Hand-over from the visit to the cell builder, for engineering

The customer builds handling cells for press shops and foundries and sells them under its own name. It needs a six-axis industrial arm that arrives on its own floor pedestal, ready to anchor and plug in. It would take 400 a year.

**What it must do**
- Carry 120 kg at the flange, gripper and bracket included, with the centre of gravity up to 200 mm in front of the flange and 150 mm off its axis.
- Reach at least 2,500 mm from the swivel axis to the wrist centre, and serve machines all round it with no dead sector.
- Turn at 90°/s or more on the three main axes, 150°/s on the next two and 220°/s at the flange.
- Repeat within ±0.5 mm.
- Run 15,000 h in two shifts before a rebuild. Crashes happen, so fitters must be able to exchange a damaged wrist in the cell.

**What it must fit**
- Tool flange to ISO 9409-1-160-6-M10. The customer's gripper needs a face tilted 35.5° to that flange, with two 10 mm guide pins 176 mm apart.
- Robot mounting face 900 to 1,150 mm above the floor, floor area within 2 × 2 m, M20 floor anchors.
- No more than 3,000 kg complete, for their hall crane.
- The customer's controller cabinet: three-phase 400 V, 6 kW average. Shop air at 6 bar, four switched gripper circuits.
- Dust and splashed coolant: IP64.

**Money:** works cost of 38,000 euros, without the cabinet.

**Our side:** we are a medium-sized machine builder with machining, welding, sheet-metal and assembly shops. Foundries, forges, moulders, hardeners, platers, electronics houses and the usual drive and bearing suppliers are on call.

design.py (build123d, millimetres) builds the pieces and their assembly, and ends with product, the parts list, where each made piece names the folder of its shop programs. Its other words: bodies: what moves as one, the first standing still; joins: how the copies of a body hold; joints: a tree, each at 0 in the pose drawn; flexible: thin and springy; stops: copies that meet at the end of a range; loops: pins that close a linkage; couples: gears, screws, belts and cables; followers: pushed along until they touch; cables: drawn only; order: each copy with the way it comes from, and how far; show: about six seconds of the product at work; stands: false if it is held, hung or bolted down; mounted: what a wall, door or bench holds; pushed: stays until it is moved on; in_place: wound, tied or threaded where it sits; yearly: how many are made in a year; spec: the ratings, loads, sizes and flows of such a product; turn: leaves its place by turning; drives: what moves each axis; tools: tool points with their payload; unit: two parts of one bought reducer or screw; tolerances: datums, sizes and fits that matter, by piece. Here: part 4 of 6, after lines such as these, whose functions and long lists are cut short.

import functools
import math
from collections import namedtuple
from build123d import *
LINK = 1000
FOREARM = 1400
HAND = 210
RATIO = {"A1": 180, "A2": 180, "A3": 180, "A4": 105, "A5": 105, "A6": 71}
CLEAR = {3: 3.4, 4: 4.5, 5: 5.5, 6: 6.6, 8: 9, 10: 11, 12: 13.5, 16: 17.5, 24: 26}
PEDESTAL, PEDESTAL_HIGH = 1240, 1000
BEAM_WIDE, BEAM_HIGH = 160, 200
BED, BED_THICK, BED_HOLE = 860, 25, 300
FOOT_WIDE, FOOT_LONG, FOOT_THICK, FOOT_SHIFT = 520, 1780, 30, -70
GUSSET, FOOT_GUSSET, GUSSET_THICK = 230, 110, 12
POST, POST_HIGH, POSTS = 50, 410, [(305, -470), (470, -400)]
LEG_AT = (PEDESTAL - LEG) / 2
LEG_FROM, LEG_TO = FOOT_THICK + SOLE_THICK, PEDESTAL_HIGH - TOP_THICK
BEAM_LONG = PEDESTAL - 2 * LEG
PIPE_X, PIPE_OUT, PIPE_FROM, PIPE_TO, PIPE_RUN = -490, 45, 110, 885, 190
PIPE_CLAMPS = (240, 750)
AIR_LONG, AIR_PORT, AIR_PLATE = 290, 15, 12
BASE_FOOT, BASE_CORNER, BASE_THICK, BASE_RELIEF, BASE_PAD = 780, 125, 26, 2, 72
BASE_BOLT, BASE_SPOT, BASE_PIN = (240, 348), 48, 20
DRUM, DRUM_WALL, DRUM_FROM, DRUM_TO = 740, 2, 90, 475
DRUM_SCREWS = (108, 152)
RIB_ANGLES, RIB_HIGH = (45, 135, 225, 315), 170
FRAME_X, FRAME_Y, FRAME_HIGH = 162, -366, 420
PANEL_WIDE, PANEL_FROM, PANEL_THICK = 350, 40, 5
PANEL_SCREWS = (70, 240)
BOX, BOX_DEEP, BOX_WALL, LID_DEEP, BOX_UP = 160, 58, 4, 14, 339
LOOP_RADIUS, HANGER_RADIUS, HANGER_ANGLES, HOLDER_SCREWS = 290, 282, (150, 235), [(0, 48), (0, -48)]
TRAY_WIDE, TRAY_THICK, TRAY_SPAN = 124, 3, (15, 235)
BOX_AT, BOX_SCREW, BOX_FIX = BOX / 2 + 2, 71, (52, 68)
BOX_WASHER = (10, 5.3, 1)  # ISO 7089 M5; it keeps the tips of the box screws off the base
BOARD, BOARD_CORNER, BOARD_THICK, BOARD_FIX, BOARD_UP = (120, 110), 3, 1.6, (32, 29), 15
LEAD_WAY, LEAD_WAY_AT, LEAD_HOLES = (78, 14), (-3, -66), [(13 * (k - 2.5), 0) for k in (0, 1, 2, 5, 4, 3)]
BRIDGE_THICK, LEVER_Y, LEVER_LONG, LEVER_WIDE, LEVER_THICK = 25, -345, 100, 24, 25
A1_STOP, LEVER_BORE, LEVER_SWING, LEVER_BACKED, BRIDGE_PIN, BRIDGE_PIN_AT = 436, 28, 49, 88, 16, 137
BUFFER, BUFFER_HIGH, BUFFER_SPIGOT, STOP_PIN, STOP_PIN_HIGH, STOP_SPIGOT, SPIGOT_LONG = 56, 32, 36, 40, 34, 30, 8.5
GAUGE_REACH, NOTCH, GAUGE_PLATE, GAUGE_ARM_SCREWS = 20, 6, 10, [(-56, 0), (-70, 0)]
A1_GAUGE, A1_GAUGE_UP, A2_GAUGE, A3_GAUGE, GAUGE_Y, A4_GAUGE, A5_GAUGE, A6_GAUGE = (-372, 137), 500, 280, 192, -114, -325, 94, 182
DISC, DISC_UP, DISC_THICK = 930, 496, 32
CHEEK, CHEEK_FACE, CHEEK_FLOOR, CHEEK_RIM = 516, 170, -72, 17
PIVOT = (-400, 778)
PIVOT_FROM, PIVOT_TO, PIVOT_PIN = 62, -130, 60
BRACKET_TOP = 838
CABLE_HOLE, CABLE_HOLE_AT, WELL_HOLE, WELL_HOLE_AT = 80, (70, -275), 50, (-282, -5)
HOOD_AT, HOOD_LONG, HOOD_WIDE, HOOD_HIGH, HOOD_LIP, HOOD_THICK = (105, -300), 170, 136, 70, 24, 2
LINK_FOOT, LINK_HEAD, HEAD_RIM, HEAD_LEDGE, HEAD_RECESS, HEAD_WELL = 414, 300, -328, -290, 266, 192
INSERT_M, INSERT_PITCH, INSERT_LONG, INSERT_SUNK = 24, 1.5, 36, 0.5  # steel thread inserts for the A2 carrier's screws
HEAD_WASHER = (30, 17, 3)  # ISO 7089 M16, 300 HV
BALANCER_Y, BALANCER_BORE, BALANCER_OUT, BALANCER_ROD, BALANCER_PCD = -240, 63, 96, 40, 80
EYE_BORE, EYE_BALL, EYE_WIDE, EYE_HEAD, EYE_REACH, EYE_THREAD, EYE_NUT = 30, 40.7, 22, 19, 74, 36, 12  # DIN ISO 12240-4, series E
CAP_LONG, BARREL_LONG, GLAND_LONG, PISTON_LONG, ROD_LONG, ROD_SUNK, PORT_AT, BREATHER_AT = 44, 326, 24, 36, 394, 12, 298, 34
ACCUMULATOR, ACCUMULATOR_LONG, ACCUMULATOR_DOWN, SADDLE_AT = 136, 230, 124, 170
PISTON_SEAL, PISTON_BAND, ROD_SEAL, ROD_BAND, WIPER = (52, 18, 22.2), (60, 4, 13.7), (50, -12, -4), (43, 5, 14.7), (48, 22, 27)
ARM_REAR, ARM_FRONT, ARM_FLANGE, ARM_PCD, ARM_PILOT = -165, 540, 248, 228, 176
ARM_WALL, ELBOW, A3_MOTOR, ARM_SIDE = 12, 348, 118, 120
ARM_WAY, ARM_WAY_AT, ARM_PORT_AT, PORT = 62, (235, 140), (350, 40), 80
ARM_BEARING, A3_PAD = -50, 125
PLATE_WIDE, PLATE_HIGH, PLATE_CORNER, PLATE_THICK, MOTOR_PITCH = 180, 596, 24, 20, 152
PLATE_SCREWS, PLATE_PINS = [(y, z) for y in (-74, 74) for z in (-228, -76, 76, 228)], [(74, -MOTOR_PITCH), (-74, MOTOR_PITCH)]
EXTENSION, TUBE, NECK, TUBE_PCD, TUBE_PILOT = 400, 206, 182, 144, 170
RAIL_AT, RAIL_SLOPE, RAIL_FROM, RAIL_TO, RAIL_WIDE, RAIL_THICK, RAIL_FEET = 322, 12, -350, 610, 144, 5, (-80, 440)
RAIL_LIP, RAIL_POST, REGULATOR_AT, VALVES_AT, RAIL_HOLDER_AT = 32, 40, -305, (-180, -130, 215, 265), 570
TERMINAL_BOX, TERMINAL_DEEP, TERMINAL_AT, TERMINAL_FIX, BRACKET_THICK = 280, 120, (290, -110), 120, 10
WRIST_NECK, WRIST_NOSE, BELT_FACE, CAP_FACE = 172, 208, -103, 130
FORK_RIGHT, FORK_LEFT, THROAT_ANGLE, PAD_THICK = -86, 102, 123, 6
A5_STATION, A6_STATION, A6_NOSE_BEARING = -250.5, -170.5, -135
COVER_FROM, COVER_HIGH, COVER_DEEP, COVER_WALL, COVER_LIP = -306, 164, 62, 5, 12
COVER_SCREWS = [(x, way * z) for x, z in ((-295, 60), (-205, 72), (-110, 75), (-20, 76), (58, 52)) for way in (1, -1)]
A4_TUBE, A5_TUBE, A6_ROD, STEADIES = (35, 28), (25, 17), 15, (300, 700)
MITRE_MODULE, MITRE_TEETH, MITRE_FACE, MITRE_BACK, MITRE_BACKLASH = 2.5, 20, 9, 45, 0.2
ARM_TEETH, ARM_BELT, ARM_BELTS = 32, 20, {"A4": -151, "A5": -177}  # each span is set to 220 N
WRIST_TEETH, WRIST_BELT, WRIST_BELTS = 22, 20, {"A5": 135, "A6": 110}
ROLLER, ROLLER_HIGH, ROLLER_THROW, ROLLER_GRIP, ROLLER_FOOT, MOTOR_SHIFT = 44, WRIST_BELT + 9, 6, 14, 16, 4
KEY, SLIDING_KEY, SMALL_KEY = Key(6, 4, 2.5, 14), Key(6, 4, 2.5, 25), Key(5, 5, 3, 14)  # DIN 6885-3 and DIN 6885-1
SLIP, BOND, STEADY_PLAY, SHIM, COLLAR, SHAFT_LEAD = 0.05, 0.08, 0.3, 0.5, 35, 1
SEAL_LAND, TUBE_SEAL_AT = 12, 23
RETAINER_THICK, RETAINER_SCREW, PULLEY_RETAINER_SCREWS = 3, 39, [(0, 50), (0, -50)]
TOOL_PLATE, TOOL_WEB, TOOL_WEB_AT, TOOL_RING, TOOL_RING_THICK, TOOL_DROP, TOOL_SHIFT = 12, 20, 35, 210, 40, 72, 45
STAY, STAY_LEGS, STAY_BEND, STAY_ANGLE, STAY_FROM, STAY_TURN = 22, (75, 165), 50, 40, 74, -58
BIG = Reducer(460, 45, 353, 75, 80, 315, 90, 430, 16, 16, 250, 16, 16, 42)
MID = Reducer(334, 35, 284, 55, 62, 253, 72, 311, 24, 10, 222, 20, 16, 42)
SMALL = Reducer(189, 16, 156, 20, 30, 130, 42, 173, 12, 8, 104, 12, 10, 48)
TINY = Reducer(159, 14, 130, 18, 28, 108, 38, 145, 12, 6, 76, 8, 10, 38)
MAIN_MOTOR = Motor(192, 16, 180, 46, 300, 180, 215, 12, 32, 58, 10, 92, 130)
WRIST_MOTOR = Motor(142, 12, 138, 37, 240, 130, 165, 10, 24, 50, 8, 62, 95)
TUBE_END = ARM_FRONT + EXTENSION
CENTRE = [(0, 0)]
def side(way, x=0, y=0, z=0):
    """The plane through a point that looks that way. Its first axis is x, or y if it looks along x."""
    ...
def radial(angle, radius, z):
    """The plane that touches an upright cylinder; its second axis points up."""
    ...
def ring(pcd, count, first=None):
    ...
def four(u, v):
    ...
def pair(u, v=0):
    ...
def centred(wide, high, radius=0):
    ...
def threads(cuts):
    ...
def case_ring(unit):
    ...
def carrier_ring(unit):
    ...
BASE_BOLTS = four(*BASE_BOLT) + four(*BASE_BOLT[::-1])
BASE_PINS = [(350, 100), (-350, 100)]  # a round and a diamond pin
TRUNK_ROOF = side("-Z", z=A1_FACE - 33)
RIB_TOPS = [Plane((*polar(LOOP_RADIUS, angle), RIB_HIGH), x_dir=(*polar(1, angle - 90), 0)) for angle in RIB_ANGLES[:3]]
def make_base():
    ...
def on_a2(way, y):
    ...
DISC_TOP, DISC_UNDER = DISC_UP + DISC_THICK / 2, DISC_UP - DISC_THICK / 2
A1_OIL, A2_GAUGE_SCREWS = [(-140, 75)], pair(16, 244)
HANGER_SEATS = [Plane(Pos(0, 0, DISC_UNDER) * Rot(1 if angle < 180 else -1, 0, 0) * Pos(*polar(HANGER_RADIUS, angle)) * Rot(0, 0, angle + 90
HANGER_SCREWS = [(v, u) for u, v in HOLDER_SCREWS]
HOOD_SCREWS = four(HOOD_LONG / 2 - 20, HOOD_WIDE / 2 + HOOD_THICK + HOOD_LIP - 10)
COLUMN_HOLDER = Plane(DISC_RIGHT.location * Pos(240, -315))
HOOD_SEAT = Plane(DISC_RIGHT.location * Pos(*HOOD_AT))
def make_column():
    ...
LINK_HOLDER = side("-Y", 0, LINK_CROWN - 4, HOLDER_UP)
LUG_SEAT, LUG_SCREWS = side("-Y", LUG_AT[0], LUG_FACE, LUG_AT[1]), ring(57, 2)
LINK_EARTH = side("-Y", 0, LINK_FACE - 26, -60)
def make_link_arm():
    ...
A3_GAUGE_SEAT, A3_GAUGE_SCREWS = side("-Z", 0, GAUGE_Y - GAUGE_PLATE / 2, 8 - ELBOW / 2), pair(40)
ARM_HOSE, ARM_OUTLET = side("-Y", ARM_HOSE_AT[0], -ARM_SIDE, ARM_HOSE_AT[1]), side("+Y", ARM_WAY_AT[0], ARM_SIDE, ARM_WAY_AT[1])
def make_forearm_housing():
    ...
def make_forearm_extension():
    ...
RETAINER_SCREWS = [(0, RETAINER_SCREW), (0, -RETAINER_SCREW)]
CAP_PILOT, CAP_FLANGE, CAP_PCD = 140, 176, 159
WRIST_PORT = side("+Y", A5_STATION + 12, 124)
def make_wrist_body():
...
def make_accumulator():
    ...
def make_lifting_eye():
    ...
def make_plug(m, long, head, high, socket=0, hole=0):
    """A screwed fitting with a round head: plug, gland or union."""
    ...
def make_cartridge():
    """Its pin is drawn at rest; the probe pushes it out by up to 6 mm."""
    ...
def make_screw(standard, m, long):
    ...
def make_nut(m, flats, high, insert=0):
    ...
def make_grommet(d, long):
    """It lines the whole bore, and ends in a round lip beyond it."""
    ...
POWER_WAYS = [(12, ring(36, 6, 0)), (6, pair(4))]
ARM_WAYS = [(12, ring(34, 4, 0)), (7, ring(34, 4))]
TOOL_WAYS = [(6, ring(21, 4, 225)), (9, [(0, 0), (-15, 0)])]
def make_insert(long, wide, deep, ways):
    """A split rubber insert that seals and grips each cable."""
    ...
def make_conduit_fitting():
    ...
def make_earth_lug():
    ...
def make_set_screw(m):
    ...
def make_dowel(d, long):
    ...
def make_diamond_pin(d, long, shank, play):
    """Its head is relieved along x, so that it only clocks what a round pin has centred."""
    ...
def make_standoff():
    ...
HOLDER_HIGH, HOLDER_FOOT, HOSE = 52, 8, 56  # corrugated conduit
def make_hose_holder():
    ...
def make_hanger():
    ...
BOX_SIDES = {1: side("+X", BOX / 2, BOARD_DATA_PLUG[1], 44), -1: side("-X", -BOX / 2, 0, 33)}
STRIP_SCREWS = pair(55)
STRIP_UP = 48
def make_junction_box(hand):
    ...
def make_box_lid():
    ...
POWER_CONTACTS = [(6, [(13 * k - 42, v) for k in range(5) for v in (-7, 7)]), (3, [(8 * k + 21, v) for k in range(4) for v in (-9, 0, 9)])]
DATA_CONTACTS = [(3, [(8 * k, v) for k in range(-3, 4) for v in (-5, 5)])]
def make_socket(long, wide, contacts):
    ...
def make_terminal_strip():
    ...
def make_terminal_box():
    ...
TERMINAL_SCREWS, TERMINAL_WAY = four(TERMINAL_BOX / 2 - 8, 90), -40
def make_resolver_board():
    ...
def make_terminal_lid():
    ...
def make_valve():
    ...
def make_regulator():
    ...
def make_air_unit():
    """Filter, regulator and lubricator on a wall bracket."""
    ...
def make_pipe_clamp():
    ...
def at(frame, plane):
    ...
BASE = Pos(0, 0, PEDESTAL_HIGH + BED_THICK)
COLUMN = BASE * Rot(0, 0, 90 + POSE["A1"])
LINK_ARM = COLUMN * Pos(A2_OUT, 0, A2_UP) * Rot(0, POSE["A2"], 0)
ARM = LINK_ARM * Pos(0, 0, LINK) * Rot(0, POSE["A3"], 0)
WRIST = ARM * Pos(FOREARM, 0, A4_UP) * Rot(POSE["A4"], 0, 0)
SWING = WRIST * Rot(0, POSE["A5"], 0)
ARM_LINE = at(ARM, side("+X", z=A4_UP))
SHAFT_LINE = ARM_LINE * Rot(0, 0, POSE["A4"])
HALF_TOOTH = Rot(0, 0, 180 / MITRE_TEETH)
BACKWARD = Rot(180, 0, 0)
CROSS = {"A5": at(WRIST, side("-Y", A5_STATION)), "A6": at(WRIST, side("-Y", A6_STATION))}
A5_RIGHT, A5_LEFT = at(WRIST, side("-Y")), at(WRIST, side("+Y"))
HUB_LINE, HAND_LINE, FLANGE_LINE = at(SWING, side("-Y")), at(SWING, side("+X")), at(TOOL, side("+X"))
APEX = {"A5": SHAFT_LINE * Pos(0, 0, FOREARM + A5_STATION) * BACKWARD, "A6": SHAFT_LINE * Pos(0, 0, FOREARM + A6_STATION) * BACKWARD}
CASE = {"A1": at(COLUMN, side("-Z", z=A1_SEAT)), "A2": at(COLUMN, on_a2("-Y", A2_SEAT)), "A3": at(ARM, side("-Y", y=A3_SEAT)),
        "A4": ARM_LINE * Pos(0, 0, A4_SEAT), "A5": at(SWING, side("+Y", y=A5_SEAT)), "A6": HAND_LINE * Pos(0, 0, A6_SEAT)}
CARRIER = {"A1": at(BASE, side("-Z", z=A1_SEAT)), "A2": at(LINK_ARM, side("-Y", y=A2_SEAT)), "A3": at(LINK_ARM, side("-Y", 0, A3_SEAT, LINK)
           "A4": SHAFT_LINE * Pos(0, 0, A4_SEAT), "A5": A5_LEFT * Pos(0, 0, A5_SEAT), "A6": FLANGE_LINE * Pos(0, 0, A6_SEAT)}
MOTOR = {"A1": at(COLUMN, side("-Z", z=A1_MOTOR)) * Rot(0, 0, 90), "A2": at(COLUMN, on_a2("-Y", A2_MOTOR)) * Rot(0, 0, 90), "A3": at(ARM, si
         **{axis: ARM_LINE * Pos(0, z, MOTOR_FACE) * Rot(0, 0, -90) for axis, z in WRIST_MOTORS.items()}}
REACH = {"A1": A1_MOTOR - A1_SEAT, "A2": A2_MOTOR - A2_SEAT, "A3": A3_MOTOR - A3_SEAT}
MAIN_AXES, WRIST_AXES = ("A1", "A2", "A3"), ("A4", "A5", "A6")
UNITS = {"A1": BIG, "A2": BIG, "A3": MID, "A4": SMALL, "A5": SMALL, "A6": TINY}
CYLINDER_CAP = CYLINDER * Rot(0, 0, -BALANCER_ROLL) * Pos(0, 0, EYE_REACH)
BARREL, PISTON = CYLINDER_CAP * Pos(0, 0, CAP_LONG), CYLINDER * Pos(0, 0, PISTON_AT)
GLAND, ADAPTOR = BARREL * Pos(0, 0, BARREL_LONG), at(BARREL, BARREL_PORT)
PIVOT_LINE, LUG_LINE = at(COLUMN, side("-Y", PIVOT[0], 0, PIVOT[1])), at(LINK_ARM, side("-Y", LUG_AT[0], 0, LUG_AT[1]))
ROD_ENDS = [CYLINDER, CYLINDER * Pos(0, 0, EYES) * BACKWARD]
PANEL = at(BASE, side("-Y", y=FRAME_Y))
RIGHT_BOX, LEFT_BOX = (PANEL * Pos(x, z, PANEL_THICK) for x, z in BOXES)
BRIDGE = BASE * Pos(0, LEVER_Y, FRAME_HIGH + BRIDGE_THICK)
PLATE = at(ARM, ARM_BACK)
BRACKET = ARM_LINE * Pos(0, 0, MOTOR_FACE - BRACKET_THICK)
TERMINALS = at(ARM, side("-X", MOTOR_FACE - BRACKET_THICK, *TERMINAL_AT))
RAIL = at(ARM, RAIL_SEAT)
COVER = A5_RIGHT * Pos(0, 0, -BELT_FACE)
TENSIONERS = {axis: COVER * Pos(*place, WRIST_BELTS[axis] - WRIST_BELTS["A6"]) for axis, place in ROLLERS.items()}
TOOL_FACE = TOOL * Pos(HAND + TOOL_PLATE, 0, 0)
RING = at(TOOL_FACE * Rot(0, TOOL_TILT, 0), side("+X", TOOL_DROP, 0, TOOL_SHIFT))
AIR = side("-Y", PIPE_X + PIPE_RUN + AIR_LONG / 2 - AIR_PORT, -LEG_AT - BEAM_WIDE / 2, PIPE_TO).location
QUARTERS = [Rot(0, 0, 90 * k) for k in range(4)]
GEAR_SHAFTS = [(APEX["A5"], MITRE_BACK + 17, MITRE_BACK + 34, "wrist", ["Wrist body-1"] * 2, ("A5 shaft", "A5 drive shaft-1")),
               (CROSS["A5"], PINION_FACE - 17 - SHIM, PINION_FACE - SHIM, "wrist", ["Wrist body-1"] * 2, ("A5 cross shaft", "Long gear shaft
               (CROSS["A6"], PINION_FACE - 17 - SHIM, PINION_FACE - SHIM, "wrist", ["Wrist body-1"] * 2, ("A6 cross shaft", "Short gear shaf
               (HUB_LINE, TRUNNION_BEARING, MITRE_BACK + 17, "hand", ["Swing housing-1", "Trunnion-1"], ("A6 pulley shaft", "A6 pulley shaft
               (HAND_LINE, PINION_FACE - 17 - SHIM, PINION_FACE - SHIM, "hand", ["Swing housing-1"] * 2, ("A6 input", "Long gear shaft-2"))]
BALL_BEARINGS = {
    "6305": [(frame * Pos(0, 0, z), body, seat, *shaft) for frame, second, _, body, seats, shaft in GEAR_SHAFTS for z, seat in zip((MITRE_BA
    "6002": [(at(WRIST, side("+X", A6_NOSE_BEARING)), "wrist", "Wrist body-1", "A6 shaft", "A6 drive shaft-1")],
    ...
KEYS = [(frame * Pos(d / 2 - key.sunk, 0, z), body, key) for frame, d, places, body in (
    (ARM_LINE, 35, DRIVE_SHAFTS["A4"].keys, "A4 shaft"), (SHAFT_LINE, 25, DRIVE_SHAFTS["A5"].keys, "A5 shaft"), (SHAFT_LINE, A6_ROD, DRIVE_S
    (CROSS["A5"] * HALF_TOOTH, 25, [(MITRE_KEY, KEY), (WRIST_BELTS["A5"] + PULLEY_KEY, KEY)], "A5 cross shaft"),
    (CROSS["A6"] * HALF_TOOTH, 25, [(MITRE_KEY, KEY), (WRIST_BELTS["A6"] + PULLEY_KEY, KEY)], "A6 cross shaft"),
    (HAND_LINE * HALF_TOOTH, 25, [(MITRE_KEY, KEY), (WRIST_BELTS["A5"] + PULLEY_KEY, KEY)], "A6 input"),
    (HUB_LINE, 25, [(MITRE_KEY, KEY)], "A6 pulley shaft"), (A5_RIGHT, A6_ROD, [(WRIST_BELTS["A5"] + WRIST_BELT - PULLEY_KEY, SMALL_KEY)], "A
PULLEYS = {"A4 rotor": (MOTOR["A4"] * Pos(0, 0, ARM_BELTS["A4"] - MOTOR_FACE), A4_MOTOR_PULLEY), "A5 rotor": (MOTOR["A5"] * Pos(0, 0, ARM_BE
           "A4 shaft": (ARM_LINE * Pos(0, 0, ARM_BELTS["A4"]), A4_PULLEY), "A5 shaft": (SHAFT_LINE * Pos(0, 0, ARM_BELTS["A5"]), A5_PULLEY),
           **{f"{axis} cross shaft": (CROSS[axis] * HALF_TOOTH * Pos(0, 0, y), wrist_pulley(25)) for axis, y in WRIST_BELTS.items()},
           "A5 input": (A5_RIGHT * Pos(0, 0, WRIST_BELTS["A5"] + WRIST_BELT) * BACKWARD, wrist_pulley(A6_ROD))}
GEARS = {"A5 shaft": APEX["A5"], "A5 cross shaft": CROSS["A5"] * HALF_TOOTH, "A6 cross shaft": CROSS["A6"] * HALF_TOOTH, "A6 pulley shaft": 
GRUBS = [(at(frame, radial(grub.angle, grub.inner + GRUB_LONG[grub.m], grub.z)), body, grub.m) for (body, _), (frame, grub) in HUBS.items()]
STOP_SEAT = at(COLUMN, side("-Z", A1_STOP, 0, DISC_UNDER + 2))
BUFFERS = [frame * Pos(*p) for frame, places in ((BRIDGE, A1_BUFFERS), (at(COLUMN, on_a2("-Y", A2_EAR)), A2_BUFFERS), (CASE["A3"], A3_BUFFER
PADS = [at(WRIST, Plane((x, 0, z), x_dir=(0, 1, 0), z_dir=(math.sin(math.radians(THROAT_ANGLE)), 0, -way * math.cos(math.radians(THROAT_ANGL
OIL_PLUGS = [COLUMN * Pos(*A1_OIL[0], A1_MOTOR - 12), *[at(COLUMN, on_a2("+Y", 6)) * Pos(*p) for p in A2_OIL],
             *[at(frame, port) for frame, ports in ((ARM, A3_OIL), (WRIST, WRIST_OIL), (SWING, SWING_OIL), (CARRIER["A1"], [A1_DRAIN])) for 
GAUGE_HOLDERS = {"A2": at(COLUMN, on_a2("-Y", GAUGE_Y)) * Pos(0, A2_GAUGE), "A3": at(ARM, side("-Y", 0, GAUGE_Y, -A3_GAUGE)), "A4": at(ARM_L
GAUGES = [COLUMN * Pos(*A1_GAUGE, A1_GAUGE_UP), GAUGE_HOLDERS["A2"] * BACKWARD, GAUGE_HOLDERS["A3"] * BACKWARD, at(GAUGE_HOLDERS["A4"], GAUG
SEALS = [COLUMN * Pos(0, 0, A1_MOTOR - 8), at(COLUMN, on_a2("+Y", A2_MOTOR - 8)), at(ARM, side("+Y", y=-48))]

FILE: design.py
HOLDERS = [at(COLUMN, COLUMN_HOLDER), at(LINK_ARM, LINK_HOLDER), RAIL * Pos(RAIL_HOLDER_AT, 0, RAIL_THICK), at(BASE, RIB_TOPS[2].offset(TRAY_THICK))]
HOSE_RING = at(ARM, Plane((850, -150, 96), z_dir=(1, -0.4, -1)))
HANGERS = [at(COLUMN, seat) for seat in HANGER_SEATS]
HEAD = at(LINK_ARM, side("-Y", 0, HEAD_LEDGE, LINK))
GLANDS, UNION = [at(RIGHT_BOX, BOX_SIDES[1]), PANEL * Pos(*PANEL_GLAND, PANEL_THICK)], PANEL * Pos(*PANEL_UNION, PANEL_THICK)
EARTHS = [PANEL * Pos(*PANEL_EARTH) * Rot(0, 0, 135) * BACKWARD, at(LINK_ARM, LINK_EARTH)]


def spread(frame, z, places=CENTRE):
    return [frame * Pos(u, v, z) for u, v in places]


BOX_SEATS = [p for box in (RIGHT_BOX, LEFT_BOX) for p in spread(box, BOX_FLOOR, four(*BOX_FIX))]
# Screws: body, thread, length, and the faces that their heads bear on. Those of the reducers are 12.9, tightened by torque.
# The A2 carrier's go into steel inserts in the link arm, and are tightened crosswise to 240 N m only (93 kN), with wet sealant on the thread and oil under the head.
# The A3 carrier's bear on aluminium: they have hardened washers, and are tightened to 90 kN only.
# The carriers' screws and faces, the motor flanges, the forearm's joints and the belt cover get liquid sealant
Screws = namedtuple("Screws", "body m long seats standard", defaults=["ISO4762"])
SCREWS = {
    "Foot bolt": Screws("base", 24, 50, spread(BASE, BASE_THICK - 2, BASE_BOLTS), "ISO4017"),
    "Air unit screw": Screws("base", 8, 16, spread(AIR, AIR_PLATE + 5, AIR_SCREWS)),
    "A1 carrier screw": Screws("base", 16, 60, spread(at(BASE, TRUNK_ROOF), 0, carrier_ring(BIG))),
    "Bridge screw": Screws("base", 16, 50, spread(BRIDGE, 0, pair(FRAME_X))),
    "Lever screw": Screws("base", 12, 40, spread(BRIDGE, 17)),
    "A1 buffer screw": Screws("base", 16, 40, [p * Pos(0, 0, BUFFER_HIGH - 17) for p in BUFFERS[:2]]),
    "Shroud screw": Screws("base", 8, 16, [at(BASE, radial(angle, DRUM / 2, z)) for angle in RIB_ANGLES for z in DRUM_SCREWS]),
    "Panel screw": Screws("base", 8, 16, spread(PANEL, PANEL_THICK, [p for z in PANEL_SCREWS for p in pair(FRAME_X, z)])),
    "Earth stud": Screws("base", 8, 16, spread(EARTHS[0], 1)),
    "Tray screw": Screws("base", 8, 16, [p for top in RIB_TOPS[:2] for p in spread(at(BASE, top), TRAY_THICK, HOLDER_SCREWS)]),
    "Base holder screw": Screws("base", 8, 25, spread(HOLDERS[3], HOLDER_FOOT, HOLDER_SCREWS)),
    "Box screw": Screws("base", 5, 12, [seat * Pos(0, 0, BOX_WASHER[2]) for seat in BOX_SEATS]),
    "Lid screw": Screws("base", 5, 20, [p for box in (RIGHT_BOX, LEFT_BOX) for p in spread(box, BOX_DEEP + LID_DEEP - 5, four(BOX_SCREW, BOX_SCREW))]),
    "Board screw": Screws("base", 3, 6, spread(RIGHT_BOX, BOX_FLOOR + BOARD_UP + BOARD_THICK, four(*BOARD_FIX))),
    "Strip screw": Screws("base", 4, 8, spread(LEFT_BOX * Pos(0, STRIP_UP), BOX_FLOOR + 3, STRIP_SCREWS)),
    "Socket screw": Screws("base", 4, 8, spread(at(LEFT_BOX, BOX_SIDES[-1]), 4, pair(MOTOR_SOCKET[0] / 2 - 5)) + spread(PANEL * Pos(*DATA_SOCKET_AT), PANEL_THICK + 4, pair(DATA_SOCKET[0] / 2 - 5))),
    "A1 case screw": Screws("column", 16, 70, spread(CASE["A1"], BIG.thick, case_ring(BIG))),
    "A1 motor screw": Screws("column", 12, 35, spread(MOTOR["A1"] * BACKWARD, MAIN_MOTOR.thick, ring(MAIN_MOTOR.pcd, 4))),
    "A1 stop screw": Screws("column", 16, 45, spread(STOP_SEAT, STOP_PIN_HIGH - 17)),
    "Hanger screw": Screws("column", 8, 20, [p for hanger in HANGERS for p in spread(hanger, HOLDER_FOOT, HANGER_SCREWS)]),
    "A2 gauge screw": Screws("column", 5, 20, spread(GAUGE_HOLDERS["A2"] * Pos(0, -A2_GAUGE), GAUGE_PLATE, A2_GAUGE_SCREWS)),
    "A2 case screw": Screws("column", 16, 70, spread(at(COLUMN, on_a2("+Y", CHEEK_FLOOR - 2)), 0, case_ring(BIG))),
    "A2 motor screw": Screws("column", 12, 35, spread(MOTOR["A2"] * BACKWARD, MAIN_MOTOR.thick, ring(MAIN_MOTOR.pcd, 4))),
    "A2 buffer screw": Screws("column", 16, 50, [p * Pos(0, 0, BUFFER_HIGH - 17) for p in BUFFERS[2:4]]),
    "Pivot screw, thread lock": Screws("column", 12, 25, spread(PIVOT_LINE, EYE_OUT + 8) + spread(PIVOT_LINE * BACKWARD, PIVOT_FROM + 8)),
    "Hood screw": Screws("column", 6, 12, spread(at(COLUMN, HOOD_SEAT), HOOD_THICK, HOOD_SCREWS)),
    "Column holder screw": Screws("column", 8, 25, spread(HOLDERS[0], HOLDER_FOOT, HOLDER_SCREWS)),
    "A2 carrier screw": Screws("link arm", 16, 140, spread(CARRIER["A2"] * BACKWARD, -carrier_seat(BIG), carrier_ring(BIG))),
    "A3 carrier screw": Screws("link arm", 16, 120, spread(HEAD, HEAD_WASHER[2], carrier_ring(MID))),
    "Link holder screw": Screws("link arm", 8, 25, spread(HOLDERS[1], HOLDER_FOOT, HOLDER_SCREWS)),
    "Rod pin screw, thread lock": Screws("link arm", 6, 16, spread(at(LUG_LINE, top_of(ROD_PIN_SHAPE)), 0, LUG_SCREWS)),
    "Earth screw": Screws("link arm", 8, 10, spread(EARTHS[1], 1)),
    "Cylinder screw": Screws("cylinder", 8, 35, spread(BARREL * BACKWARD, 20, BALANCER_SCREWS)),
    "Gland screw": Screws("cylinder", 8, 35, spread(GLAND, 20, BALANCER_SCREWS)),
    "Piston screw, thread lock": Screws("rod", 16, 35, spread(PISTON * BACKWARD, -12)),
    "A3 case screw": Screws("forearm", 10, 55, spread(CASE["A3"], MID.thick, case_ring(MID))),
    "A3 motor screw": Screws("forearm", 12, 35, spread(MOTOR["A3"] * BACKWARD, MAIN_MOTOR.thick, ring(MAIN_MOTOR.pcd, 4))),
    "A3 buffer screw": Screws("forearm", 16, 50, [p * Pos(0, 0, BUFFER_HIGH - 17) for p in BUFFERS[4:]]),
    "A3 gauge screw": Screws("forearm", 5, 20, spread(at(ARM, A3_GAUGE_SEAT), GAUGE_PLATE, A3_GAUGE_SCREWS)),
    "A4 gauge screw": Screws("forearm", 5, 20, spread(GAUGE_HOLDERS["A4"], GAUGE_PLATE, GAUGE_ARM_SCREWS)),
    "Pulley retainer screw, thread lock": Screws("forearm", 6, 16, spread(ARM_LINE * BACKWARD, RETAINER_THICK - ARM_BEARING, PULLEY_RETAINER_SCREWS)),
    "Motor plate screw": Screws("forearm", 8, 25, spread(PLATE, PLATE_THICK - 9, PLATE_SCREWS)),
    "Wrist motor screw": Screws("forearm", 10, 30, [p for axis in WRIST_AXES for p in spread(MOTOR[axis] * BACKWARD, WRIST_MOTOR.thick, ring(WRIST_MOTOR.pcd, 4))]),
    "Extension screw": Screws("forearm", 10, 35, spread(ARM_LINE, ARM_FRONT + 17, ring(ARM_PCD, 16))),
    "Input housing screw": Screws("forearm", 10, 40, spread(ARM_LINE * BACKWARD, 14 - TUBE_END, ring(TUBE_PCD, 12))),
    "A4 case screw": Screws("forearm", 8, 30, spread(CASE["A4"], SMALL.thick, case_ring(SMALL))),
    "Rail screw, thread lock": Screws("forearm", 12, 25, spread(RAIL, RAIL_THICK, [(u, 0) for u in RAIL_FEET])),

    "Valve screw": Screws("forearm", 5, 12, [p for u in (REGULATOR_AT, *VALVES_AT) for p in spread(RAIL * Pos(u, 0), RAIL_THICK + VALVE_FOOT, VALVE_SCREWS)]),
    "Rail holder screw": Screws("forearm", 8, 25, spread(HOLDERS[2], HOLDER_FOOT, HOLDER_SCREWS)),
    "Bracket screw": Screws("forearm", 10, 25, spread(BRACKET * Rot(0, 180, 0), 0, BRACKET_SCREWS)),
    "Terminal box screw": Screws("forearm", 6, 12, spread(TERMINALS, 2, four(TERMINAL_FIX, TERMINAL_FIX))),
    "Terminal lid screw": Screws("forearm", 5, 8, spread(TERMINALS, TERMINAL_DEEP + 2, TERMINAL_SCREWS)),
    "A4 carrier screw": Screws("wrist", 10, 65, spread(CARRIER["A4"] * BACKWARD, -carrier_seat(SMALL), carrier_ring(SMALL))),
    "Retainer screw, thread lock": Screws("wrist", 5, 12, [p for frame in CROSS.values() for p in spread(frame, PINION_FACE + RETAINER_THICK, RETAINER_SCREWS)]),
    "Cap screw": Screws("wrist", 8, 25, spread(A5_LEFT, CAP_FACE + 10, ring(CAP_PCD, 16))),
    "A5 carrier screw": Screws("wrist", 10, 30, spread(A5_LEFT, A5_FACE + 14, carrier_ring(SMALL))),
    "A5 roller screw, thread lock": Screws("wrist", 8, 55, spread(TENSIONERS["A5"], ROLLER_GRIP, [(ROLLER_THROW, 0)])),
    "A6 roller screw, thread lock": Screws("wrist", 8, 25, spread(TENSIONERS["A6"], ROLLER_GRIP, [(ROLLER_THROW, 0)])),
    "Cover screw": Screws("wrist", 5, 20, spread(COVER, COVER_LIP, COVER_SCREWS)),
    "A5 case screw": Screws("hand", 8, 30, spread(CASE["A5"], SMALL.thick, case_ring(SMALL))),
    "Trunnion screw": Screws("hand", 6, 25, spread(HUB_LINE, PINION_FACE - 7, ring(TRUNNION_PCD, 6))),
    "Pinion retainer screw, thread lock": Screws("hand", 5, 12, spread(HAND_LINE, PINION_FACE + RETAINER_THICK, RETAINER_SCREWS)),
    "A6 case screw": Screws("hand", 6, 25, spread(CASE["A6"], TINY.thick, case_ring(TINY))),
    "A6 gauge screw": Screws("hand", 5, 20, spread(GAUGE_HOLDERS["A6"], GAUGE_PLATE, GAUGE_ARM_SCREWS)),
    "A6 carrier screw": Screws("flange", 10, 30, spread(FLANGE_LINE, A6_FACE + 13, carrier_ring(TINY))),
    "Tool screw": Screws("flange", 10, 30, spread(FLANGE_LINE, HAND + TOOL_PLATE, FLANGE_SCREWS)),
    "Tool ring screw": Screws("flange", 8, 35, spread(RING, 21, RING_SCREWS))}


def screws(name):
    kind = SCREWS[name]
    return [seat * make_screw(kind.standard, kind.m, kind.long) for seat in kind.seats]


def each(places, piece):
    return [place * piece for place in places]


def rings(name, outer):
    return each([place for place, *_ in BALL_BEARINGS[name]], make_bearing_ring(name, outer))


if __name__ == "__main__":
    main_motors, wrist_motors = [MOTOR[axis] for axis in MAIN_AXES], [MOTOR[axis] for axis in WRIST_AXES]
    assembly = Compound(children=[
        *each([Pos(x, FOOT_SHIFT, 0) for x, _ in pair(LEG_AT + 10)], make_foot_plate()),  # Foot plate
        *each([Pos(x, FOOT_SHIFT, FOOT_THICK) for x, _ in pair(LEG_AT + 10)], make_sole_plate()),  # Sole plate
        *each(spread(Pos(), LEG_FROM, four(LEG_AT, LEG_AT)), make_leg()),  # Leg
        *each([at(q, side("+X", -BEAM_LONG / 2, LEG_AT, LEG_TO - BEAM_HIGH / 2)) for q in QUARTERS], make_beam()),  # Beam
        *each([q * Pos(0, LEG_AT) * Rot(0, 0, a) * side("+Y", -BEAM_LONG / 2, -GUSSET_THICK / 2, LEG_TO - BEAM_HIGH).location for q in QUARTERS for a in (180, 0)], make_gusset()),  # Gusset
        *each([Pos(x, 0) * Rot(0, 0, 180 * (y > 0)) * side("+X", -GUSSET_THICK / 2, -BEAM_LONG / 2, LEG_FROM).location for x, y in four(LEG_AT, LEG_AT)], make_foot_gusset()),  # Foot gusset
        Pos(0, 0, LEG_TO) * make_top_plate(),  # Top plate-1
        Pos(0, 0, PEDESTAL_HIGH) * make_bed_plate(),  # Bed plate-1
        *each(spread(Pos(), PEDESTAL_HIGH, POSTS), make_post()),  # Post
        AIR * make_air_plate(),  # Air plate-1
        AIR * Pos(0, 0, AIR_PLATE) * make_air_unit(),  # Air service unit-1
        Plane((PIPE_X, -PEDESTAL / 2 - PIPE_OUT, PIPE_FROM), x_dir=(0, 0, 1), z_dir=(0, 1, 0)).location * make_air_pipe(),  # Air pipe-1
        *each([side("-Y", PIPE_X, -PEDESTAL / 2, z).location for z in PIPE_CLAMPS], make_pipe_clamp()),  # Pipe clamp
        BASE * Pos(*BASE_PINS[0], -BED_THICK) * make_dowel(BASE_PIN, 40),  # Base pin-1
        BASE * Pos(*BASE_PINS[1], -BED_THICK) * make_diamond_pin(BASE_PIN, 40, BED_THICK, 0.15),  # Base diamond pin-1
        BASE * make_base(),  # Base-1
        BASE * make_right_shroud(),  # Right shroud-1
        BASE * make_left_shroud(),  # Left shroud-1
        PANEL * make_connector_panel(),  # Connector panel-1
        RIGHT_BOX * make_junction_box(1),  # Resolver box-1
        LEFT_BOX * make_junction_box(-1),  # Junction box-1
        *each([box * Pos(0, 0, BOX_DEEP) for box in (RIGHT_BOX, LEFT_BOX)], make_box_lid()),  # Box lid
        *each(spread(RIGHT_BOX, BOX_FLOOR, four(*BOARD_FIX)), make_standoff()),  # Standoff
        RIGHT_BOX * Pos(0, 0, BOX_FLOOR + BOARD_UP) * make_resolver_board(),  # Resolver board-1
        LEFT_BOX * Pos(0, STRIP_UP, BOX_FLOOR) * make_terminal_strip(),  # Terminal strip-1
        at(LEFT_BOX, BOX_SIDES[-1]) * make_socket(*MOTOR_SOCKET, POWER_CONTACTS),  # Power socket-1
        PANEL * Pos(*DATA_SOCKET_AT, PANEL_THICK) * make_socket(*DATA_SOCKET, DATA_CONTACTS),  # Data socket-1
        *each(GLANDS, make_plug(16, 6, 22, 24, hole=10)),  # Cable gland
        UNION * make_plug(22, 12, 30, 26, hole=15),  # Air union-1
        COLUMN * Pos(*CABLE_HOLE_AT, DISC_TOP - 4) * make_grommet(CABLE_HOLE, DISC_THICK - 5),  # Large grommet-1
        COLUMN * Pos(*WELL_HOLE_AT, DISC_TOP + 2) * make_grommet(WELL_HOLE, DISC_THICK + 6),  # Small grommet-1
        RIGHT_BOX * Pos(*LEAD_WAY_AT, BOX_FLOOR) * make_insert(*LEAD_WAY, BOX_FLOOR, [(7, LEAD_HOLES)]),  # Resolver lead insert-1
        LEFT_BOX * Pos(0, 0, BOX_FLOOR) * make_insert(BOX_WAY, BOX_WAY, BOX_FLOOR + PANEL_THICK, POWER_WAYS),  # Motor cable insert-1
        at(ARM, ARM_OUTLET) * make_insert(ARM_WAY, ARM_WAY, 20, ARM_WAYS),  # Forearm cable insert-1
        TERMINALS * Pos(TERMINAL_WAY, 0, 2) * make_insert(WELL_HOLE, WELL_HOLE, 8, TOOL_WAYS),  # Tool cable insert-1
        at(ARM, ARM_HOSE) * make_conduit_fitting(),  # Conduit fitting-1
        BASE * Pos(0, 0, RIB_HIGH) * make_cable_tray(),  # Cable tray-1
        *each(HANGERS, make_hanger()),  # Cable hanger
        *each(EARTHS, make_earth_lug()),  # Earth lug
        *each([PANEL * Pos(*PANEL_EARTH, PANEL_THICK), *spread(HOLDERS[2] * BACKWARD, RAIL_THICK, HOLDER_SCREWS)], make_nut(8, 13, 6.8, 2.4)),  # Lock nut
        BRIDGE * Pos(0, 0, -BRIDGE_THICK) * make_stop_bridge(),  # Stop bridge-1
        BRIDGE * Pos(BRIDGE_PIN_AT, 0, -BRIDGE_THICK - 20) * make_dowel(BRIDGE_PIN, 40),  # Bridge pin-1
        BRIDGE * Pos(-BRIDGE_PIN_AT, 0, -BRIDGE_THICK - 20) * make_diamond_pin(BRIDGE_PIN, 40, 20, 0.08),  # Bridge diamond pin-1
        BRIDGE * Pos(*ZERO_STUD_AT) * make_zero_stud(),  # Zero stud-1
        BRIDGE * Pos(0, 0, 0.1) * make_trailing_stop(),  # Trailing stop-1
        BRIDGE * make_stop_bush(),  # Stop bush-1
        *each(BUFFERS, make_buffer()),  # Buffer
        STOP_SEAT * make_stop_pin(),  # Stop pin-1
        COLUMN * make_column(),  # Column-1
        at(COLUMN, HOOD_SEAT) * make_cable_hood(),  # Cable hood-1
        COLUMN * Pos(PIVOT[0], 20, BRACKET_TOP - 1) * make_lifting_eye(),  # Lifting eye-1
        LINK_ARM * make_link_arm(),  # Link arm-1
        *each(spread(CARRIER["A2"], BIG.face + INSERT_SUNK, carrier_ring(BIG)), make_a2_thread_insert()),  # A2 thread insert
        *each(spread(HEAD, 0, carrier_ring(MID)), sleeve(*HEAD_WASHER[:2], 0, HEAD_WASHER[2])),  # A3 carrier washer
        ARM * make_forearm_housing(),  # Forearm housing-1
        ARM_LINE * Pos(0, 0, ARM_FRONT) * make_forearm_extension(),  # Forearm extension-1
        ARM_LINE * Pos(0, 0, TUBE_END) * make_wrist_input_housing(),  # Wrist input housing-1
        WRIST * make_wrist_body(),  # Wrist body-1
        SWING * make_swing_housing(),  # Swing housing-1
        COVER * make_belt_cover(),  # Belt cover-1
        A5_LEFT * make_a5_cap(),  # A5 cap-1
        HUB_LINE * make_trunnion(),  # Trunnion-1
        HUB_LINE * make_seal_sleeve(),  # Seal sleeve-1
        FLANGE_LINE * make_tool_flange(),  # Tool flange-1
        CASE["A1"] * make_reducer_case(BIG, CLEAR[BIG.case_m]),  # A1 reducer case-1
        CARRIER["A1"] * make_a1_carrier(),  # A1 reducer carrier-1
        MOTOR["A1"] * Pos(0, 0, REACH["A1"]) * make_main_input(BIG, REACH["A1"]),  # A1 reducer input-1
        CASE["A2"] * make_reducer_case(BIG, BIG.case_m),  # A2 reducer case-1
        CARRIER["A2"] * make_reducer_carrier(BIG, through=True),  # A2 reducer carrier-1
        MOTOR["A2"] * Pos(0, 0, REACH["A2"]) * make_main_input(BIG, REACH["A2"]),  # A2 reducer input-1
        CASE["A3"] * make_reducer_case(MID, CLEAR[MID.case_m]),  # A3 reducer case-1
        CARRIER["A3"] * make_reducer_carrier(MID),  # A3 reducer carrier-1
        MOTOR["A3"] * Pos(0, 0, REACH["A3"]) * make_main_input(MID, REACH["A3"]),  # A3 reducer input-1
        CASE["A4"] * make_reducer_case(SMALL, CLEAR[SMALL.case_m]),  # A4 reducer case-1
        CARRIER["A4"] * make_reducer_carrier(SMALL, through=True, hollow=True),  # A4 reducer carrier-1
        CASE["A4"] * make_wrist_input(SMALL, A4_TUBE[0], seal_seat=9),  # A4 reducer input-1
        CASE["A5"] * make_reducer_case(SMALL, CLEAR[SMALL.case_m]),  # A5 reducer case-1
        CARRIER["A5"] * make_reducer_carrier(SMALL),  # A5 reducer carrier-1
        CARRIER["A5"] * make_wrist_input(SMALL, A6_ROD, keyed=False),  # A5 reducer input-1
        CASE["A6"] * make_reducer_case(TINY, CLEAR[TINY.case_m]),  # A6 reducer case-1
        CARRIER["A6"] * make_reducer_carrier(TINY),  # A6 reducer carrier-1
        CASE["A6"] * HALF_TOOTH * make_wrist_input(TINY, 25),  # A6 reducer input-1
        *each([CASE[axis] * Pos(0, 0, -BIG.sunk / 2) for axis in ("A1", "A2")], make_o_ring(BIG.spigot - 5)),  # Large O-ring
        CASE["A3"] * Pos(0, 0, -MID.sunk / 2) * make_o_ring(MID.spigot - 5),  # Elbow O-ring-1
        *each([CASE[axis] * Pos(0, 0, -SMALL.sunk / 2) for axis in ("A4", "A5")], make_o_ring(SMALL.spigot - 5)),  # Wrist O-ring
        CASE["A6"] * Pos(0, 0, -TINY.sunk / 2) * make_o_ring(TINY.spigot - 5),  # Flange O-ring-1
        *each(SEALS, make_shaft_seal("Shaft seal")),  # Shaft seal
        *each([frame * Pos(0, 0, PINION_FACE - 17 - SHIM) for frame in (*CROSS.values(), HAND_LINE)], make_shaft_seal("Gear shaft seal")),  # Gear shaft seal
        HUB_LINE * Pos(0, 0, TRUNNION_STEP - 1) * make_shaft_seal("Trunnion seal"),  # Trunnion seal-1
        HUB_LINE * Pos(0, 0, INPUT_SEAL_AT) * make_shaft_seal("A5 input seal"),  # A5 input seal-1
        CASE["A4"] * Pos(0, 0, TUBE_SEAL_AT) * BACKWARD * make_shaft_seal("A5 tube seal"),  # A5 tube seal-1
        SHAFT_LINE * Pos(0, 0, ROD_SEAL_AT) * BACKWARD * make_shaft_seal("A6 rod seal"),  # A6 rod seal-1
        *each(OIL_PLUGS, make_plug(16, 12, 21, 5, socket=8)),  # Oil plug
        *each(GAUGES, make_cartridge()),  # Zeroing cartridge
        GAUGE_HOLDERS["A2"] * make_a2_gauge_holder(),  # A2 gauge holder-1
        GAUGE_HOLDERS["A3"] * make_a3_gauge_holder(),  # A3 gauge holder-1
        *each([GAUGE_HOLDERS[axis] for axis in ("A4", "A6")], make_wrist_gauge_holder()),  # Wrist gauge holder
        *each(main_motors, make_motor_housing(MAIN_MOTOR)),  # Main motor housing
        *each(main_motors, make_motor_stator(MAIN_MOTOR)),  # Main motor stator
        *each(main_motors, make_motor_rotor(MAIN_MOTOR)),  # Main motor rotor
        *each(main_motors, make_motor_brake(MAIN_MOTOR)),  # Main motor brake
        *each(main_motors, make_motor_resolver(MAIN_MOTOR)),  # Main motor resolver
        *each(wrist_motors, make_motor_housing(WRIST_MOTOR, MOTOR_SHIFT)),  # Wrist motor housing
        *each(wrist_motors, make_motor_stator(WRIST_MOTOR)),  # Wrist motor stator
        *each(wrist_motors, make_motor_rotor(WRIST_MOTOR)),  # Wrist motor rotor
        *each(wrist_motors, make_motor_brake(WRIST_MOTOR)),  # Wrist motor brake
        *each(wrist_motors, make_motor_resolver(WRIST_MOTOR)),  # Wrist motor resolver
        PIVOT_LINE * make_pivot_pin(),  # Pivot pin-1
        *each([PIVOT_LINE * Pos(0, 0, EYE_OUT), PIVOT_LINE * BACKWARD * Pos(0, 0, PIVOT_FROM)], make_pivot_end_plate()),  # Pivot end plate
        LUG_LINE * make_rod_pin(),  # Rod pin-1
        *each(ROD_ENDS, make_rod_end()),  # Rod end
        *each([line * Pos(0, 0, -BALANCER_Y) for line in (PIVOT_LINE, LUG_LINE)], make_rod_end_ball()),  # Rod end ball
        *each([end * Pos(0, 0, EYE_REACH - EYE_NUT) for end in ROD_ENDS], make_nut(24, 36, EYE_NUT)),  # Rod end nut
        CYLINDER_CAP * make_cylinder_cap(),  # Cylinder cap-1
        BARREL * make_cylinder_barrel(),  # Cylinder barrel-1
        GLAND * make_cylinder_gland(),  # Cylinder gland-1
        PISTON * make_piston(),  # Piston-1
        PISTON * Pos(0, 0, PISTON_LONG - ROD_SUNK) * make_piston_rod(),  # Piston rod-1
        PISTON * Pos(0, 0, PISTON_LONG - ROD_SUNK + 6) * make_o_ring(BALANCER_ROD - 5),  # Rod O-ring-1
        at(BARREL, FILL_PORT) * make_plug(16, 12, 22, 28),  # Filling coupling-1
        at(CYLINDER_CAP, VENT_PORT) * make_plug(8, 8, 12, 7, hole=3),  # Breather-1
        *each([BARREL * Pos(0, 0, 6), GLAND * Pos(0, 0, -6)], make_o_ring(BALANCER_BORE - 5)),  # Cylinder O-ring
        PISTON * make_groove_ring(PISTON_SEAL, BALANCER_BORE + 1.6),  # Piston seal-1
        PISTON * make_groove_ring(PISTON_BAND, BALANCER_BORE - 0.08),  # Piston guide band-1
        GLAND * make_rod_seal(),  # Rod seal-1
        GLAND * make_groove_ring(ROD_BAND, BALANCER_ROD + 0.04),  # Rod guide band-1
        GLAND * make_groove_ring(WIPER, BALANCER_ROD - 1.2),  # Rod wiper-1
        ADAPTOR * make_accumulator_adaptor(),  # Accumulator elbow-1
        at(ADAPTOR, side("-Y", 0, -22, ADAPTOR_DROP)) * make_accumulator(),  # Accumulator-1
        BARREL * Pos(0, 0, SADDLE_AT) * make_saddle(),  # Accumulator clamp-1
        at(ADAPTOR, GAUGE_PORT) * make_pressure_gauge(),  # Pressure gauge-1
        at(ADAPTOR, RELIEF_PORT) * make_plug(10, 8, 19, 32),  # Relief valve-1
        PLATE * make_motor_plate(),  # Motor plate-1
        PLATE * Pos(*PLATE_PINS[0], -10) * make_dowel(8, 20),  # Plate pin-1
        PLATE * Pos(*PLATE_PINS[1], -10) * Rot(0, 0, math.degrees(math.atan2(*PLATE_PINS[1][::-1]))) * make_diamond_pin(8, 20, 10, 0.06),  # Plate diamond pin-1
        ARM_LINE * make_a4_drive_shaft(),  # A4 drive shaft-1
        SHAFT_LINE * make_a5_drive_shaft(),  # A5 drive shaft-1
        SHAFT_LINE * make_a6_drive_shaft(),  # A6 drive shaft-1
        *each([SHAFT_LINE * Pos(0, 0, x) for x in STEADIES], make_outer_steady_bush()),  # Outer steady bush
        *each([SHAFT_LINE * Pos(0, 0, x) for x in STEADIES], make_inner_steady_bush()),  # Inner steady bush
        SHAFT_LINE * Pos(0, 0, NEEDLE_AT) * make_needle_bearing(),  # Needle bearing-1
        SHAFT_LINE * Pos(0, 0, FOREARM + A6_STATION - MITRE_BACK) * make_short_thrust_sleeve(),  # Short thrust sleeve-1
        SHAFT_LINE * Pos(0, 0, FOREARM + A6_NOSE_BEARING) * make_thrust_sleeve(),  # Thrust sleeve-1
        SHAFT_LINE * make_coupling(),  # Coupling-1

        PULLEYS["A4 rotor"][0] * make_a4_motor_pulley(),  # A4 motor pulley-1
        PULLEYS["A5 rotor"][0] * make_a5_motor_pulley(),  # A5 motor pulley-1
        ARM_LINE * Pos(0, 0, ARM_BEARING - RETAINER_THICK) * make_pulley_retainer(),  # Pulley retainer-1
        PULLEYS["A4 shaft"][0] * make_a4_pulley(),  # A4 pulley-1
        PULLEYS["A5 shaft"][0] * make_a5_pulley(),  # A5 pulley-1
        *each([ARM_LINE * Pos(0, 0, x) * Rot(0, 0, math.copysign(90, WRIST_MOTORS[axis])) for axis, x in ARM_BELTS.items()], make_belt(ARM_TEETH, MOTOR_PITCH, ARM_BELT)),  # Arm belt
        *each([CROSS["A5"] * HALF_TOOTH, HAND_LINE * HALF_TOOTH], make_long_gear_shaft()),  # Long gear shaft
        CROSS["A6"] * HALF_TOOTH * make_short_gear_shaft(),  # Short gear shaft-1
        HUB_LINE * make_a6_pulley_shaft(),  # A6 pulley shaft-1
        A5_RIGHT * make_a5_input_shaft(),  # A5 input shaft-1
        *each([PULLEYS[f"{axis} cross shaft"][0] for axis in WRIST_BELTS], make_cross_pulley()),  # Cross pulley
        PULLEYS["A5 input"][0] * make_a5_input_pulley(),  # A5 input pulley-1
        CROSS["A5"] * Pos(0, 0, WRIST_BELTS["A5"]) * make_wrist_belt("A5"),  # A5 belt-1
        CROSS["A6"] * Pos(0, 0, WRIST_BELTS["A6"]) * make_wrist_belt("A6"),  # A6 belt-1
        *each(TENSIONERS.values(), make_roller_hub()),  # Tension roller hub
        *each(TENSIONERS.values(), make_roller()),  # Tension roller
        TENSIONERS["A5"] * Pos(ROLLER_THROW, 0) * sleeve(ROLLER_FOOT, 8.4, WRIST_BELTS["A6"] - WRIST_BELTS["A5"], 0),  # Roller spacer-1
        *each(GEARS.values(), make_mitre_gear(25)),  # Mitre gear
        APEX["A6"] * make_mitre_gear(A6_ROD),  # Inner mitre gear-1
        *each(GEARS.values(), sleeve(35, 25 + SLIP, MITRE_BACK - SHIM, MITRE_BACK)),  # Gear shim
        APEX["A6"] * sleeve(21, A6_ROD + SLIP, MITRE_BACK - SHIM, MITRE_BACK),  # Inner gear shim-1
        *each([frame * Pos(0, 0, shim) for frame, _, shim, *_ in GEAR_SHAFTS], sleeve(62 - 2 * SLIP, 50, 0, SHIM)),  # Bearing shim
        *each([place for place, _, size in KEYS if size is SLIDING_KEY], make_key(SLIDING_KEY)),  # Sliding key
        *each([place for place, _, size in KEYS if size is KEY], make_key(KEY)),  # Key
        *each([place for place, _, size in KEYS if size is SMALL_KEY], make_key(SMALL_KEY)),  # Small key
        *each([place for place, _, m in GRUBS if m == 6], make_set_screw(6)),  # Hub set screw
        *each([place for place, _, m in GRUBS if m == 5], make_set_screw(5)),  # Gear set screw
        *each([place for place, _, m in GRUBS if m == 4], make_set_screw(4)),  # Pulley set screw
        *each([frame * Pos(0, 0, PINION_FACE) for frame in (*CROSS.values(), HAND_LINE)], make_bearing_retainer()),  # Bearing retainer
        *rings("6305", True),  # Bearing 6305 outer ring
        *rings("6305", False),  # Bearing 6305 inner ring
        *rings("6002", True),  # Bearing 6002 outer ring
        *rings("6002", False),  # Bearing 6002 inner ring
        *rings("6202", True),  # Bearing 6202 outer ring
        *rings("6202", False),  # Bearing 6202 inner ring
        *rings("3907", True),  # Bearing 3907 outer ring
        *rings("3907", False),  # Bearing 3907 inner ring
        *rings("3909", True),  # Bearing 3909 outer ring
        *rings("3909", False),  # Bearing 3909 inner ring
        *rings("61810", True),  # Bearing 61810 outer ring
        *rings("61810", False),  # Bearing 61810 inner ring
        *rings("61820", True),  # Bearing 61820 outer ring
        *rings("61820", False),  # Bearing 61820 inner ring
        *each([at(ARM, side("+Y", ARM_PORT_AT[0], ARM_SIDE, ARM_PORT_AT[1])), at(WRIST, WRIST_PORT)], make_sealing_cap(PORT, 10)),  # Port cap
        A5_LEFT * Pos(0, 0, CAP_FACE + 10) * make_sealing_cap(125, 12),  # Hub cap-1
        *each(PADS, plate(centred(50, 36, 4), PAD_THICK)),  # Wrist buffer
        RAIL * make_valve_rail(),  # Valve rail-1
        RAIL * Pos(REGULATOR_AT, 0, RAIL_THICK) * make_regulator(),  # Pressure regulator-1
        *each(spread(RAIL, RAIL_THICK, [(u, 0) for u in VALVES_AT]), make_valve()),  # Solenoid valve
        *each(HOLDERS, make_hose_holder()),  # Hose holder
        BRACKET * make_box_bracket(),  # Box bracket-1
        TERMINALS * make_terminal_box(),  # Terminal box-1
        TERMINALS * Pos(0, 0, TERMINAL_DEEP) * make_terminal_lid(),  # Terminal box lid-1
        FLANGE_LINE * Pos(*FLANGE_PIN[0], HAND - 10) * make_dowel(10, 20),  # Tool pin-1
        FLANGE_LINE * Pos(0, 0, HAND) * make_tool_plate(),  # Tool plate-1
        *each([at(TOOL_FACE, side("-Y", y=y + TOOL_WEB / 2)) for y, _ in pair(TOOL_WEB_AT)], make_tool_web()),  # Tool web
        at(TOOL_FACE, side("+X")) * Rot(0, 0, STAY_TURN) * Pos(STAY_FROM, 0, STAY / 2) * make_hose_stay(),  # Hose stay-1
        RING * make_tool_ring(),  # Tool ring-1
        *each(spread(RING, TOOL_RING_THICK - 20, RING_PINS), make_dowel(10, 60)),  # Guide pin
        *screws("Foot bolt"),  # Foot bolt
        *screws("Air unit screw"),  # Air unit screw
        *screws("A1 carrier screw"),  # A1 carrier screw
        *screws("Bridge screw"),  # Bridge screw
        *screws("Lever screw"),  # Lever screw
        *screws("A1 buffer screw"),  # A1 buffer screw
        *screws("Shroud screw"),  # Shroud screw
        *screws("Panel screw"),  # Panel screw
        *screws("Earth stud"),  # Earth stud
        *screws("Tray screw"),  # Tray screw
        *screws("Base holder screw"),  # Base holder screw
        *each(BOX_SEATS, sleeve(*BOX_WASHER[:2], 0, BOX_WASHER[2])),  # Box washer
        *screws("Box screw"),  # Box screw
        *screws("Lid screw"),  # Lid screw
        *screws("Board screw"),  # Board screw
        *screws("Strip screw"),  # Strip screw
        *screws("Socket screw"),  # Socket screw
        *screws("A1 case screw"),  # A1 case screw
        *screws("A1 motor screw"),  # A1 motor screw
        *screws("A1 stop screw"),  # A1 stop screw
        *screws("Hanger screw"),  # Hanger screw
        *screws("A2 gauge screw"),  # A2 gauge screw
        *screws("A2 case screw"),  # A2 case screw
        *screws("A2 motor screw"),  # A2 motor screw
        *screws("A2 buffer screw"),  # A2 buffer screw
        *screws("Pivot screw, thread lock"),  # Pivot screw, thread lock
        *screws("Hood screw"),  # Hood screw
        *screws("Column holder screw"),  # Column holder screw
        *screws("A2 carrier screw"),  # A2 carrier screw
        *screws("A3 carrier screw"),  # A3 carrier screw
        *screws("Link holder screw"),  # Link holder screw
        *screws("Rod pin screw, thread lock"),  # Rod pin screw, thread lock
        *screws("Earth screw"),  # Earth screw
        *screws("Cylinder screw"),  # Cylinder screw
        *screws("Gland screw"),  # Gland screw
        *screws("Piston screw, thread lock"),  # Piston screw, thread lock
        *screws("A3 case screw"),  # A3 case screw
        *screws("A3 motor screw"),  # A3 motor screw
        *screws("A3 buffer screw"),  # A3 buffer screw
        *screws("A3 gauge screw"),  # A3 gauge screw
        *screws("A4 gauge screw"),  # A4 gauge screw
        *screws("Pulley retainer screw, thread lock"),  # Pulley retainer screw, thread lock
        *screws("Motor plate screw"),  # Motor plate screw
        *screws("Wrist motor screw"),  # Wrist motor screw
        *screws("Extension screw"),  # Extension screw
        *screws("Input housing screw"),  # Input housing screw
        *screws("A4 case screw"),  # A4 case screw
        *screws("Rail screw, thread lock"),  # Rail screw, thread lock
        *screws("Valve screw"),  # Valve screw
        *screws("Rail holder screw"),  # Rail holder screw
        *screws("Bracket screw"),  # Bracket screw
        *screws("Terminal box screw"),  # Terminal box screw
        *screws("Terminal lid screw"),  # Terminal lid screw
        *screws("A4 carrier screw"),  # A4 carrier screw
        *screws("Retainer screw, thread lock"),  # Retainer screw, thread lock
        *screws("Cap screw"),  # Cap screw
        *screws("A5 carrier screw"),  # A5 carrier screw
        *screws("A5 roller screw, thread lock"),  # A5 roller screw, thread lock
        *screws("A6 roller screw, thread lock"),  # A6 roller screw, thread lock
        *screws("Cover screw"),  # Cover screw
        *screws("A5 case screw"),  # A5 case screw
        *screws("Trunnion screw"),  # Trunnion screw
        *screws("Pinion retainer screw, thread lock"),  # Pinion retainer screw, thread lock
        *screws("A6 case screw"),  # A6 case screw
        *screws("A6 gauge screw"),  # A6 gauge screw
        *screws("A6 carrier screw"),  # A6 carrier screw
        *screws("Tool screw"),  # Tool screw
        *screws("Tool ring screw"),  # Tool ring screw
    ])


# ---------------------------------------------------------------- the product

ORANGE, BLACK, GREY = "#c8561a paint", "#1e1f22 paint", "#45464b paint"
S235, C45, ALLOY, IRON, A356, AL6061, DC01 = "mild steel S235", "steel C45", "alloy steel 42CrMo4", "ductile iron", "aluminium A356", "aluminium 6061-T6", "steel DC01"


def made(name, material, finish, cuts=()):
    return {name: {"folder": name.lower().replace(" ", "_"), "material": material, "finish": finish, **({"threads": threads(cuts)} if threads(cuts) else {})}}


def bought(name, sold_as, material=None, finish=None, grams=None, screwed=None):
    given = {"bought": sold_as, "material": material, "finish": finish, "grams": grams, "threads": screwed}
    return {name: {key: value for key, value in given.items() if value}}


def copies(name, *numbers):
    return [f"{name}-{k}" for k in numbers or [1]]


def every(name, count=None):
    return copies(name, *range(1, (count or len(SCREWS[name].seats)) + 1))


def one(*names):
    return [name if name[-1].isdigit() and "-" in name[-3:] else f"{name}-1" for name in names]


def numbered(places, names):
    sizes = [size for _, _, size in places]
    return [f"{names[size]}-{sizes[:k + 1].count(size)}" for k, size in enumerate(sizes)]


def point(frame, x=0, y=0, z=0):
    return list((frame * Pos(x, y, z)).position)


def way(frame, x=0, y=0, z=1):
    return list(((frame * Pos(x, y, z)).position - frame.position).normalized())


def reducer_pieces(axis, rated, tilting, kilograms):
    unit = UNITS[axis]
    name = f"cycloidal reducer for {axis}, {RATIO[axis]}:1, {rated} N m, with main bearings for {tilting} N m tilting"
    case = thread(unit.case_m, 0, unit.thick, at=case_ring(unit)) if axis == "A2" else None
    carrier = thread(unit.carrier_m, unit.face, unit.face - 2 * unit.carrier_m, at=carrier_ring(unit)) if axis not in ("A2", "A4") else None
    if axis == "A1":
        carrier += thread(16, 0, -15, pitch=1.5, face=A1_DRAIN)
    return {**bought(f"{axis} reducer case", name, ALLOY, "blackened steel", kilograms[0] * 1000, case), **bought(f"{axis} reducer carrier", name, ALLOY, "steel", kilograms[1] * 1000, carrier),
            **bought(f"{axis} reducer input", name, ALLOY, "steel", kilograms[2] * 1000)}


TENSIONER = f"flanged belt tension roller {ROLLER} x {WRIST_RIM} on ball bearings, with an eccentric hub"
BELT_GRADE = "high-performance grade with aramid-filled teeth and glass cord (Optibelt OMEGA HP)"
ROD_END = "rod end with maintenance-free spherical plain bearing, steel on PTFE fabric, sealed, bore 30, M24 x 2"
MOTOR_PARTS = {"housing": (AL6061, "#33363d paint"), "stator": ("copper", "copper"), "rotor": (C45, "steel"), "brake": (C45, "blackened steel"), "resolver": (C45, "zinc steel")}


def motor_pieces(size, name, grams):
    return {key: value for (part, look), mass in zip(MOTOR_PARTS.items(), grams) for key, value in bought(f"{size} motor {part}", name, *look, mass).items()}


def motor(axis, *parts):
    size, number = ("Main", MAIN_AXES.index(axis) + 1) if axis in MAIN_AXES else ("Wrist", WRIST_AXES.index(axis) + 1)
    return [f"{size} motor {part}-{number}" for part in parts or MOTOR_PARTS]


def reducer(axis):
    return one(*[f"{axis} reducer {part}" for part in ("case", "carrier", "input")])


def bearing(name, number=1):
    return [f"Bearing {name} {part} ring-{number}" for part in ("outer", "inner")]


STILL = ("housing", "stator", "brake", "resolver")
BODIES = {
    "base": one("Base", "A1 reducer carrier"),
    "trailing stop": one("Trailing stop"),
    "column": one("Column", "A1 reducer case", "A2 reducer case", "Cable hood", "Lifting eye", "Pivot pin", "Rod end ball-1", "Stop pin", "Hose holder-1", "A2 gauge holder", "Large grommet", "Small grommet")
    + motor("A1", *STILL) + motor("A2", *STILL)
    + every("Large O-ring", 2) + every("Shaft seal", 2) + every("Oil plug", 3) + every("Pivot end plate", 2) + copies("Buffer", 3, 4) + every("Zeroing cartridge", 2) + every("Cable hanger", 2),
    "link arm": one("Link arm", "A2 reducer carrier", "A3 reducer carrier", "Rod pin", "Rod end ball-2", "Hose holder-2", "Earth lug-2") + every("A2 thread insert", BIG.carrier_screws) + every("A3 carrier washer", MID.carrier_screws),
    "cylinder": one("Rod end-1", "Cylinder cap", "Cylinder barrel", "Cylinder gland", "Rod seal", "Rod guide band", "Rod wiper", "Accumulator elbow", "Accumulator", "Accumulator clamp", "Pressure gauge", "Relief valve",
                    "Rod end nut-1", "Filling coupling", "Breather") + every("Cylinder O-ring", 2),
    "rod": one("Rod end-2", "Piston", "Piston rod", "Piston seal", "Piston guide band", "Rod O-ring", "Rod end nut-2"),
    "forearm": one("Forearm housing", "Forearm extension", "Wrist input housing", "A3 reducer case", "A4 reducer case", "Elbow O-ring", "Wrist O-ring-1", "Shaft seal-3", "A3 gauge holder", "Wrist gauge holder-1", "Motor plate", "Pulley retainer",
                   "Port cap-1", "Valve rail", "Pressure regulator", "Hose holder-3", "Box bracket", "Terminal box", "Terminal box lid", "Forearm cable insert", "Tool cable insert", "Conduit fitting", "Lock nut-2", "Lock nut-3")
    + [part for axis in ("A3", *WRIST_AXES) for part in motor(axis, *STILL)] + copies("Buffer", 5, 6) + copies("Oil plug", 4, 5) + copies("Zeroing cartridge", 3, 4)
    + one("Plate pin", "Plate diamond pin") + every("Arm belt", 2) + every("Solenoid valve", len(VALVES_AT)),
    "wrist": one("Wrist body", "A4 reducer carrier", "A5 reducer carrier", "A5 cap", "Hub cap", "Port cap-2", "Belt cover", "A5 belt", "A6 belt", "Zeroing cartridge-5", "Roller spacer")
    + every("Bearing retainer", 2) + every("Wrist buffer", 2) + every("Tension roller hub", 2) + every("Gear shaft seal", 2) + every("Bearing shim", 3) + copies("Oil plug", 6, 7),
    "A5 roller": one("Tension roller-1"),
    "A6 roller": one("Tension roller-2"),
